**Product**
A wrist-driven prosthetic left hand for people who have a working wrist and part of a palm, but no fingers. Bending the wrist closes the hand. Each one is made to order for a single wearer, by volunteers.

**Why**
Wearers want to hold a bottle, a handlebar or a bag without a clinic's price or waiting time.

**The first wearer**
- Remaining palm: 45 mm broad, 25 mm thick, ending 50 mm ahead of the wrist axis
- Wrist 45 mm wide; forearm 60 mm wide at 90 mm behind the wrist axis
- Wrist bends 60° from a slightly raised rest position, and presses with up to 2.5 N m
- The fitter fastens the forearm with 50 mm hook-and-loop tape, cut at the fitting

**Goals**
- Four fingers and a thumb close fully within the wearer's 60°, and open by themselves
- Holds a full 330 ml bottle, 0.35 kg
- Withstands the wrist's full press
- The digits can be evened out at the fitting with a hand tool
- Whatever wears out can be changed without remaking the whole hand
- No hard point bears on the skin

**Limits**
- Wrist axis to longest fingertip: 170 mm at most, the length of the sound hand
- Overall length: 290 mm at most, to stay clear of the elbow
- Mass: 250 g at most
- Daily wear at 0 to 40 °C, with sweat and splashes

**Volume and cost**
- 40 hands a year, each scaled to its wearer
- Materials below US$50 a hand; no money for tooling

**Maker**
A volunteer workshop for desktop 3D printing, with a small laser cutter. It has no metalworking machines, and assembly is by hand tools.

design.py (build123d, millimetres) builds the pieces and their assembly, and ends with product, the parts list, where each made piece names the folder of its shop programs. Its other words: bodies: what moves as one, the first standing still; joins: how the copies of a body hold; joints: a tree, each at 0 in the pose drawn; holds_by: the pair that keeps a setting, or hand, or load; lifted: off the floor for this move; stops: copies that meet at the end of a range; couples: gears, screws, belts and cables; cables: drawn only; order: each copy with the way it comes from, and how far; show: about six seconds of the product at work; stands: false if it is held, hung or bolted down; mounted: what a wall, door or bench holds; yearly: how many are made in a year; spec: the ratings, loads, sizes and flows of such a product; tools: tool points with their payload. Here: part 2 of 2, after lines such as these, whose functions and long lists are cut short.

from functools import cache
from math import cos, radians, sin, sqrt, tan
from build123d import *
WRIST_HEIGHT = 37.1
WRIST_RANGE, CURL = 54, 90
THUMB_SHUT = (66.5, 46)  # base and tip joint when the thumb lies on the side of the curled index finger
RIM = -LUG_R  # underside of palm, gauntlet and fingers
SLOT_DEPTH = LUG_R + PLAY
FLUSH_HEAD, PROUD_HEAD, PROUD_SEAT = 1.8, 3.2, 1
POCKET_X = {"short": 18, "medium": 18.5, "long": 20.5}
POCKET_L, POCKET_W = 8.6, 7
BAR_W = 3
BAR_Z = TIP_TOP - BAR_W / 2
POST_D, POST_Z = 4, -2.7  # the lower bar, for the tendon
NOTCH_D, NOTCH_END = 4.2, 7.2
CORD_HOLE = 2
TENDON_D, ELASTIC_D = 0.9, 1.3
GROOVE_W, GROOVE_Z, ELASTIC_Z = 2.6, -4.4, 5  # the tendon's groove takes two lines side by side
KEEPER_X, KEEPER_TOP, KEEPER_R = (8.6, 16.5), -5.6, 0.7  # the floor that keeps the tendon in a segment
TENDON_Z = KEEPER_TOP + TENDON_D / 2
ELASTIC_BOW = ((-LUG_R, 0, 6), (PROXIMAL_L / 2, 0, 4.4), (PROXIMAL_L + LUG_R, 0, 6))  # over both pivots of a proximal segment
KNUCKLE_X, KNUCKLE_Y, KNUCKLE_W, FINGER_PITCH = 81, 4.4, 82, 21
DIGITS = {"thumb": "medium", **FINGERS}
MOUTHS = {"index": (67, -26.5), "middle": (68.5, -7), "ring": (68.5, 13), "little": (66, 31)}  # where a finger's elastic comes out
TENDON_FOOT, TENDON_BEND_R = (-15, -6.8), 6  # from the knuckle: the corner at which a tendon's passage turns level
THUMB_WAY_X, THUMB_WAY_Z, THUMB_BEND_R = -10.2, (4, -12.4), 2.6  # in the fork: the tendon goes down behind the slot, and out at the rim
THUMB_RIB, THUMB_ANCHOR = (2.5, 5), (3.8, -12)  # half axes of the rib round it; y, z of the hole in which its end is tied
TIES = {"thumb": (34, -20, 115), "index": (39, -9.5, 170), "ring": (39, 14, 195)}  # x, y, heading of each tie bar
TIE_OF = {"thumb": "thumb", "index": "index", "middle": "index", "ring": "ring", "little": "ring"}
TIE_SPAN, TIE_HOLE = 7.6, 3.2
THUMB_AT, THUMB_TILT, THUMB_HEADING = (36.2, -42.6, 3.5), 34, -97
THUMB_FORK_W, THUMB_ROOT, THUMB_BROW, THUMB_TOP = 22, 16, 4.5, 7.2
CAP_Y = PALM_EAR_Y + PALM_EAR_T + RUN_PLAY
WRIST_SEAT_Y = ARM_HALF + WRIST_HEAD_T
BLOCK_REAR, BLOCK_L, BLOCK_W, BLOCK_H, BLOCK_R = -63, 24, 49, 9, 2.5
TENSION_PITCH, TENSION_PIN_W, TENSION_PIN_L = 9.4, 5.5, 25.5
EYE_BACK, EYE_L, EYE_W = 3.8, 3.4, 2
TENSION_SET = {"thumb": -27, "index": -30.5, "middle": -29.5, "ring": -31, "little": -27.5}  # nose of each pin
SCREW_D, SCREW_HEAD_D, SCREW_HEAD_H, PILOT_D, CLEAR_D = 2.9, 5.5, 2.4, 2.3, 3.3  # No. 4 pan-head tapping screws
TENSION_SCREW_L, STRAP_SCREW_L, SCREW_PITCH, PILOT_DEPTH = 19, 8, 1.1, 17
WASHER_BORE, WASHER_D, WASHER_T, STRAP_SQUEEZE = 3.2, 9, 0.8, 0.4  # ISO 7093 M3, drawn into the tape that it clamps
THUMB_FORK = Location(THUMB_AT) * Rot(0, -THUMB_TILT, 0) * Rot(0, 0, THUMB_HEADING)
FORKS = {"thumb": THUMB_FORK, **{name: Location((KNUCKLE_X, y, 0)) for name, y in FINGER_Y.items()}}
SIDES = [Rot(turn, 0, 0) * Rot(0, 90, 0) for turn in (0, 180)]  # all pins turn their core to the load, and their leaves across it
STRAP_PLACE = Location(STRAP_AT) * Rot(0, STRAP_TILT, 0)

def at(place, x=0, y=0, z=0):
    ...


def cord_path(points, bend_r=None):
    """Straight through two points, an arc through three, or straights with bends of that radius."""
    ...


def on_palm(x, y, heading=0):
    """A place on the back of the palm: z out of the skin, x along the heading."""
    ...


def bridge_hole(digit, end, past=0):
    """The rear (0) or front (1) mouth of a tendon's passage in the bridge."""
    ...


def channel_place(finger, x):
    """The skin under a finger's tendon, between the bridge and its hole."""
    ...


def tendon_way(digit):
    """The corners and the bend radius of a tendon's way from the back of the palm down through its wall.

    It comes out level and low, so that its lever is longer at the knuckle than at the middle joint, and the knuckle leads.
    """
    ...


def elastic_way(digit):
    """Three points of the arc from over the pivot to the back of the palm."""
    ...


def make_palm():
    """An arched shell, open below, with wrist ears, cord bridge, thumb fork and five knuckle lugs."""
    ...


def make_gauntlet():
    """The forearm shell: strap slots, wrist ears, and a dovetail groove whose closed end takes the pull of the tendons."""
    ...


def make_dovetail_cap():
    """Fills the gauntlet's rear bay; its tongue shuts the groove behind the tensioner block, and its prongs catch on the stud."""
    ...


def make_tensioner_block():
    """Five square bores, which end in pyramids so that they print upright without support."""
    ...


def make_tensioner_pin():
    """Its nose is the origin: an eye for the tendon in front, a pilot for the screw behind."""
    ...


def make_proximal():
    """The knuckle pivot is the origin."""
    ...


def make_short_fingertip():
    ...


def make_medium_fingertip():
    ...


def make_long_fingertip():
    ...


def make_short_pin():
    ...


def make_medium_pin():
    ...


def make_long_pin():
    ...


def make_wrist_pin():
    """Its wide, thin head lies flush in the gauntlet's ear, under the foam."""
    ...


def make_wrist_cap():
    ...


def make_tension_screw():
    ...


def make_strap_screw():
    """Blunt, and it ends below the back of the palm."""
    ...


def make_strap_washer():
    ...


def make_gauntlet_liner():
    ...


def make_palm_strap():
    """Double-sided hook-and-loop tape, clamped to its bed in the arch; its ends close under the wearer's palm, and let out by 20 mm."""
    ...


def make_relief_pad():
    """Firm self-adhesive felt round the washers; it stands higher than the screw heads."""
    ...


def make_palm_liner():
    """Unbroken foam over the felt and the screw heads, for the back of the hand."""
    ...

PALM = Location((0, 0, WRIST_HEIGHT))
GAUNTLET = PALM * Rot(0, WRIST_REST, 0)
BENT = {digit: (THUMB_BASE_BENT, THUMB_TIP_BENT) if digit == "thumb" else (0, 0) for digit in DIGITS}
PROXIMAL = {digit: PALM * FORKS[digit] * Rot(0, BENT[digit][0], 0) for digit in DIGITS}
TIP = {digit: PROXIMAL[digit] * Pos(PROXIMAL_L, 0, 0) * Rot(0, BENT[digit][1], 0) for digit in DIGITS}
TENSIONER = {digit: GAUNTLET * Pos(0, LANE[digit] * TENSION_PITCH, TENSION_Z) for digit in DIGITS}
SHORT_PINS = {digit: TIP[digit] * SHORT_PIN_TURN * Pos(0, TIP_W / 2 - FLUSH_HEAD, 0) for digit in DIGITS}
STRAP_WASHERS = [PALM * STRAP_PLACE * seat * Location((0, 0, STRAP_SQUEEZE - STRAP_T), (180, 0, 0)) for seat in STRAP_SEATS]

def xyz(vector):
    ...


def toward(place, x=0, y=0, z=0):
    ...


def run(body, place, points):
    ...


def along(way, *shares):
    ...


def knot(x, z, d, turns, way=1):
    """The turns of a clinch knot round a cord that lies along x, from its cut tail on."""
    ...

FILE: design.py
def tendon(digit):
    """From the eye of the tensioner pin to the lower bar in the fingertip. The thumb's runs round that bar and back, and is tied to the palm's rim."""
    nose, bar, over = TENSION_SET[digit], POCKET_X[DIGITS[digit]], TENSION_PIN_W / 2 + TENDON_D / 2
    hug = POST_D / 2 + TENDON_D / 2
    eye = [*knot(nose + 4.5, 0, TENDON_D, 3, -1), (nose, 0, -over), (nose - 2.4, 0, -over), (nose + 0.6 - EYE_BACK, 0, 0),
           (nose - 2.4, 0, over), (nose, 0, over), (nose + 2, 0, 0.3), (nose + 4.5, 0, 0)]
    knotted, entry = at(TENSIONER[digit], *eye[-1]), at(PALM, *bridge_hole(digit, 0))
    span = [("gauntlet", knotted + (entry - knotted) * 0.08), ("palm", entry - (entry - knotted) * 0.04)]
    bridge = [bridge_hole(digit, 0) * (1 - f) + bridge_hole(digit, 1) * f for f in (0.06, 0.92)] + [bridge_hole(digit, 1, 0.6)]
    way = cord_path(*tendon_way(digit))
    wall = [way @ (mm / way.length) for mm in range(CORD_HOLE, int(way.length) - 1, 2)]
    mouth = at(FORKS[digit], -SLOT_DEPTH, 0, (THUMB_WAY_Z if digit == "thumb" else TENDON_FOOT)[1] + (CORD_HOLE - TENDON_D) / 2)

    def fall(y):
        return [*run(f"{digit} proximal", PROXIMAL[digit], [(x, y, TENDON_Z) for x in KEEPER_X]), *run(f"{digit} tip", TIP[digit], [(SLOT_DEPTH, y, TENDON_Z)])]

    turn = run(f"{digit} tip", TIP[digit], [(bar + hug * sin(radians(a)), 0, POST_Z - hug * cos(radians(a))) for a in range(0, 201, 50)])
    if digit == "thumb":
        back, anchor = [], PALM * Location(at(THUMB_FORK, -SLOT_DEPTH, *THUMB_ANCHOR), (0, 0, THUMB_HEADING))
        rim, inside = WRIST_HEIGHT + RIM - anchor.position.Z - TENDON_D / 2, THUMB_WAY_X - THUMB_RIB[0] + SLOT_DEPTH
        hitch = [(0, 0, 0), (inside + 1, 0, -0.5), (inside, 0, rim / 2), (inside + 0.5, 0, rim), *knot(inside + 2, rim - TENDON_D, TENDON_D, 2)[1:],
                 (0, 0, rim), (TENDON_D / 2, 0, rim / 2), (0, 0.4, -0.4)]
        end = [*fall(-TENDON_D / 2), *turn, *fall(TENDON_D / 2)[::-1], *run("palm", anchor, hitch)]
    else:
        back = [at(channel_place(digit, x), z=lift) for x, lift in ((40, 0.5), (48, 0.5), (56, 0.6))]
        end = [*fall(0), *turn, *run(f"{digit} tip", TIP[digit], knot(bar - POCKET_L / 2, POST_Z - 1, TENDON_D, 2)[:0:-1])]
    return [*run("gauntlet", TENSIONER[digit], eye), *span, *run("palm", PALM, [*bridge, *back, *wall, mouth]), *end]


def elastic(digit):
    """From the tie bar on the back of the palm to the upper bar in the fingertip."""
    tie, bar, hug = on_palm(*TIES[TIE_OF[digit]]), POCKET_X[DIGITS[digit]], BAR_W / 2 + ELASTIC_D / 2
    side, post, under = {"thumb": 0, "index": 1, "middle": -1, "ring": 1, "little": -1}[digit], TIE_SPAN / 2 - 0.6, (TIE_HOLE - TIE_SPAN - ELASTIC_D) / 2
    turns = [(x, y + 1.9 * side, z) for x, y, z in knot(-4, 2.1, ELASTIC_D, 4)]
    loop = [(x, 0.7 * side, z) for x, z in ((post, 0), (post / 2, under), (-post / 2, under), (-post, 0))] + [(-5, 1.9 * side, 2)]
    if digit == "thumb":
        back = along(elastic_way(digit), 0.9, 0.7, 0.5, 0.3, 0.1)
    else:
        (x, y), start = MOUTHS[digit], at(tie, *loop[-1])
        back = [*[at(on_palm(start.X + f * (x - start.X), start.Y + f * (y - start.Y)), z=lift) for f, lift in ((0.3, 0.9), (0.6, 1.2), (0.9, 1.7))],
                at(on_palm(x, y)) + Vector(0.4, 0, -0.5), *along(elastic_way(digit), 0.94, 0.75, 0.5, 0.15)]
    tip = [(NOTCH_END, 0, ELASTIC_Z), (bar - POCKET_L / 2, 0, ELASTIC_Z), (bar - 1, 0, BAR_Z + hug), (bar + 1, 0, BAR_Z + hug), (bar + hug, 0.3, BAR_Z),
           (bar + 1, 0.6, BAR_Z - hug), (bar - 1, 1, BAR_Z - hug), (bar - hug, 1.3, BAR_Z), (bar - 1, 1.4, BAR_Z + hug), (bar + 1, 1.4, BAR_Z + hug),
           (bar + hug + 0.9, 0.8, BAR_Z + 1.2), (bar + hug + 1.2, -1, BAR_Z), (bar + hug + 0.9, 0, BAR_Z - 2)]
    return [*run("palm", PALM * tie, turns + loop), *run("palm", PALM, back),
            *run(f"{digit} proximal", PROXIMAL[digit], along(ELASTIC_BOW, 0.1, 0.5, 0.9)), *run(f"{digit} tip", TIP[digit], tip)]


def cord(d, finish, route):
    """A cable through the route; at each point it heads mostly the way of the longer stretch, so that free spans stay straight."""
    points = [point for _, point in route]
    ahead = [b - a for a, b in zip(points, points[1:])]
    ways = [(a * a.length + b * b.length).normalized() for a, b in zip([ahead[0], *ahead], [*ahead, ahead[-1]])]
    return {"d": d, "finish": finish, "through": [[body, xyz(point), xyz(way)] for (body, point), way in zip(route, ways)]}


if __name__ == "__main__":
    proximal, medium_fingertip = make_proximal(), make_medium_fingertip()
    short_pin, long_pin, wrist_pin, wrist_cap = make_short_pin(), make_long_pin(), make_wrist_pin(), make_wrist_cap()
    tensioner_pin, tension_screw, strap_screw = make_tensioner_pin(), make_tension_screw(), make_strap_screw()
    strap_washer = make_strap_washer()
    assembly = Compound(children=[
        GAUNTLET * make_gauntlet(),  # Gauntlet-1
        GAUNTLET * make_dovetail_cap(),  # Dovetail cap-1
        GAUNTLET * make_tensioner_block(),  # Tensioner block-1
        GAUNTLET * make_gauntlet_liner(),  # Gauntlet liner-1
        *[TENSIONER[d] * Pos(TENSION_SET[d], 0, 0) * tensioner_pin for d in DIGITS],  # Tensioner pin
        *[TENSIONER[d] * Location((BLOCK_REAR, 0, 0), (0, -90, 0)) * tension_screw for d in DIGITS],  # Tension screw
        *[GAUNTLET * side * Pos(0, -WRIST_SEAT_Y, 0) * wrist_pin for side in SIDES],  # Wrist pin
        *[GAUNTLET * side * Location((0, -CAP_Y, 0), (90, 0, 0)) * wrist_cap for side in SIDES],  # Wrist cap
        PALM * make_palm(),  # Palm-1
        PALM * STRAP_PLACE * make_palm_strap(),  # Palm strap-1
        PALM * STRAP_PLACE * make_palm_liner(),  # Palm liner-1
        PALM * STRAP_PLACE * make_relief_pad(),  # Relief pad-1
        *[place * strap_washer for place in STRAP_WASHERS],  # Strap washer
        *[place * Pos(0, 0, WASHER_T) * strap_screw for place in STRAP_WASHERS],  # Strap screw
        *[PALM * Pos(KNUCKLE_X, KNUCKLE_Y, 0) * side * Pos(0, KNUCKLE_W / 2 - PROUD_SEAT, 0) * long_pin for side in SIDES],  # Long pin
        PALM * THUMB_FORK * SIDES[0] * Pos(0, THUMB_FORK_W / 2 - PROUD_SEAT, 0) * make_medium_pin(),  # Medium pin-1
        *[PROXIMAL[d] * proximal for d in DIGITS],  # Proximal
        *[TIP[d] * medium_fingertip for d in ("thumb", "index", "ring")],  # Medium fingertip
        TIP["middle"] * make_long_fingertip(),  # Long fingertip-1
        TIP["little"] * make_short_fingertip(),  # Short fingertip-1
        *[place * short_pin for place in SHORT_PINS.values()],  # Short pin
    ])

PRINTED = ["Gauntlet", "Dovetail cap", "Tensioner block", "Tensioner pin", "Wrist pin", "Wrist cap", "Palm", "Long pin", "Medium pin",
           "Short pin", "Proximal", "Short fingertip", "Medium fingertip", "Long fingertip"]

NUMBER = {digit: k + 1 for k, digit in enumerate(DIGITS)}
TIP_COPY = {"thumb": "Medium fingertip-1", "index": "Medium fingertip-2", "middle": "Long fingertip-1", "ring": "Medium fingertip-3", "little": "Short fingertip-1"}
# The wrist's range draws 26.4 mm of a finger's tendon, and a full curl takes up 25.2: 12.9 at the knuckle, 12.3 at the middle joint.
# The thumb has half as far to go, so its tendon is doubled: of the 25.6 mm drawn, two falls take up 2 x (8.1 + 4.3) until it presses
# on the side of the index finger in a key grip. The last millimetre is stretch and play, and tightens the fist
# The knuckles lead, and a digit's two joints share its cord as their loads let them; the couples give the stroke's mean ratios
SHUT = {digit: THUMB_SHUT if digit == "thumb" else (CURL, CURL) for digit in DIGITS}
SHARE = {digit: [(shut - bent) / WRIST_RANGE for shut, bent in zip(SHUT[digit], BENT[digit])] for digit in DIGITS}

product = {
    "name": "Wrist-driven printed prosthetic hand",
    "yearly": 40,  # a volunteer workshop prints each hand to its wearer's size
    "pieces": {
        **{name: {"folder": name.lower().replace(" ", "_"), "material": "PLA", "finish": "white plastic"} for name in PRINTED},
        "Gauntlet liner": {"folder": "gauntlet_liner", "material": "foam", "finish": "#7fd053 foam"},
        "Palm liner": {"folder": "palm_liner", "material": "foam", "finish": "#7fd053 foam"},
        "Relief pad": {"folder": "relief_pad", "material": "felt", "finish": "white felt"},
        "Palm strap": {"folder": "palm_strap", "material": "fabric", "finish": "black fabric"},  # double-sided hook-and-loop tape
        "Tension screw": {"bought": f"TAPPING {SCREW_D}x{TENSION_SCREW_L}"},
        "Strap screw": {"bought": f"blunt wafer-head tapping screw {SCREW_D} x {STRAP_SCREW_L}", "material": "steel", "finish": "zinc steel", "grams": 0.5,
                        "threads": [{"male": True, "d": SCREW_D, "pitch": -SCREW_PITCH, "from": [0, 0, 0], "to": [0, 0, -STRAP_SCREW_L]}]},
        "Strap washer": {"bought": f"wide plain washer {WASHER_BORE} x {WASHER_D} x {WASHER_T} (ISO 7093)", "material": "steel", "finish": "zinc steel", "grams": 0.35},
    },
    "bodies": {
        "gauntlet": ["Gauntlet-1"],  # with the tensioner pins as set; their screws can draw them in 3 to 7 mm more
        "palm": ["Palm-1", "Palm strap-1", "Relief pad-1", "Palm liner-1", "Long pin-1", "Long pin-2", "Medium pin-1",
                 *[f"Strap {piece}-{n}" for piece in ("washer", "screw") for n in (1, 2, 3)]],
        **{f"{d} proximal": [f"Proximal-{n}"] for d, n in NUMBER.items()},
        **{f"{d} tip": [TIP_COPY[d], f"Short pin-{n}"] for d, n in NUMBER.items()},
    },
    "joins": [
        ["Dovetail cap-1", "Gauntlet-1", "snap"],
        ["Gauntlet liner-1", "Gauntlet-1", "glue"],  # self-adhesive; its backing stays on under the dovetail cap, so that this slides out
        ["Relief pad-1", "Palm strap-1", "glue"],
        ["Palm liner-1", "Relief pad-1", "glue"],
        *[[f"Wrist cap-{n}", f"Wrist pin-{n}", "snap"] for n in (1, 2)],
        *[[pin, "Palm-1", "snap"] for pin in ("Long pin-1", "Long pin-2", "Medium pin-1")],
        *[[f"Short pin-{n}", TIP_COPY[d], "snap"] for d, n in NUMBER.items()],
    ],
    "joints": [
        # The wrist has no stop at its rest angle: the tendons go slack, and it extends some 28 degrees more with the digits straight
        {"name": "wrist", "type": "hinge", "on": "gauntlet", "moves": "palm", "at": xyz(at(PALM)), "axis": [0, 1, 0], "range": [0, WRIST_RANGE],
         "holds_by": "hand",  # the wearer's hand; off the arm, the elastics hold it through the tendons
         "lifted": True},
        *[{"name": f"{d} knuckle", "type": "hinge", "on": "palm", "moves": f"{d} proximal", "at": xyz(at(PROXIMAL[d])), "axis": toward(PROXIMAL[d], y=1),
           "range": [-BENT[d][0], CURL - BENT[d][0]]} for d in DIGITS],
        *[{"name": f"{d} tip joint", "type": "hinge", "on": f"{d} proximal", "moves": f"{d} tip", "at": xyz(at(TIP[d])), "axis": toward(TIP[d], y=1),
           "range": [-BENT[d][1], CURL - BENT[d][1]]} for d in DIGITS],
    ],
    "stops": [
        *[{"joint": f"{d} knuckle", "at": -BENT[d][0], "between": [f"Proximal-{n}", "Palm-1"]} for d, n in NUMBER.items()],
        *[{"joint": f"{d} tip joint", "at": -BENT[d][1], "between": [TIP_COPY[d], f"Proximal-{n}"]} for d, n in NUMBER.items()],
    ],
    "couples": [
        *[{"follows": f"{d} knuckle", "drive": "wrist", "ratio": SHARE[d][0], "cable": True} for d in DIGITS],
        *[{"follows": f"{d} tip joint", "drive": "wrist", "ratio": SHARE[d][1], "cable": True} for d in DIGITS],
    ],
    # No supply, motor, sensor or board: the wearer's wrist is the drive. Five tendons of 445 N braided line close the digits.
    # Five elastic cords, tied with about 3 N each, open them and, through the tendons, hold the wrist at its rest angle.
    "cables": [
        *[cord(TENDON_D, "#6fcf55 plastic" if d == "thumb" else "white plastic", tendon(d)) for d in DIGITS],
        *[cord(ELASTIC_D, "white rubber", elastic(d)) for d in DIGITS],
    ],
    # The cords go in last: the elastics, then the tendons, tied off at the wrist's rest angle and evened out with the screws.
    "order": [
        {"put": ["Palm-1"]},
        {"put": ["Palm strap-1"], "from": toward(STRAP_PLACE, z=-1), "travel": 45},
        *[{"put": [f"Strap {piece}-{k + 1}"], "from": toward(place, z=1), "travel": 9} for k, place in enumerate(STRAP_WASHERS) for piece in ("washer", "screw")],
        *[{"put": [layer], "path": [toward(STRAP_PLACE, z=-2), toward(STRAP_PLACE, x=-65)]} for layer in ("Relief pad-1", "Palm liner-1")],
        *[step for d, n in list(NUMBER.items())[::-1] for step in (
            {"group": d, "steps": [{"put": [f"Proximal-{n}"]},
                                   {"put": [TIP_COPY[d]], "from": toward(TIP[d], x=1), "travel": 20},
                                   {"put": [f"Short pin-{n}"], "from": toward(SHORT_PINS[d], y=1), "travel": 20}]},
            {"put": [f"@{d}"], "from": toward(PROXIMAL[d], x=1), "travel": 90})],
        {"put": ["Long pin-1"], "from": [0, 1, 0], "travel": 45},
        {"put": ["Long pin-2"], "from": [0, -1, 0], "travel": 45},
        {"put": ["Medium pin-1"], "from": toward(THUMB_FORK, y=1), "travel": 30},
        {"put": ["Gauntlet-1"], "from": toward(GAUNTLET, x=-1), "travel": 30},
        {"put": ["Wrist pin-1"], "from": [0, 1, 0], "travel": 20},
        {"put": ["Wrist cap-1"], "from": [0, -1, 0], "travel": 10},
        {"put": ["Wrist pin-2"], "from": [0, -1, 0], "travel": 20},
        {"put": ["Wrist cap-2"], "from": [0, 1, 0], "travel": 10},
        {"put": ["Tensioner block-1"], "from": toward(GAUNTLET, x=-1), "travel": 70},
        {"put": ["Dovetail cap-1"], "from": toward(GAUNTLET, x=-1), "travel": 55},
        {"put": ["Gauntlet liner-1"], "from": toward(GAUNTLET, z=-1), "travel": 35},
        {"put": [f"Tensioner pin-{n}" for n in NUMBER.values()], "from": toward(GAUNTLET, x=1), "travel": 18},
        {"put": [f"Tension screw-{n}" for n in NUMBER.values()], "from": toward(GAUNTLET, x=-1), "travel": 22},
    ],
    "show": [{"move": {"wrist": 30}, "seconds": 1.2}, {"move": {"wrist": 0}, "seconds": 1},
             {"move": {"wrist": WRIST_RANGE}, "seconds": 2}, {"move": {"wrist": 0}, "seconds": 1.8}],
    "tools": [{"on": "Palm-1", "at": xyz(at(PALM, KNUCKLE_X - 10, KNUCKLE_Y, -35)), "payload_kg": 0.35}],  # a full 330 ml bottle in the grip
    "stands": False,
    "mounted": ["Gauntlet-1"],  # the wearer's forearm holds it, by a tape through the slots that is cut at the fitting
    "spec": {
        "grams": 220,
        "size": [253, None, None],
        "work": [{"drive": "wrist", "by": "hand", "out": "index knuckle", "travel": CURL}],
        "loads": [{"on": "Tensioner block-1", "newtons": 111, "way": toward(GAUNTLET, x=1)}],  # five tendons at full curl
    },
}
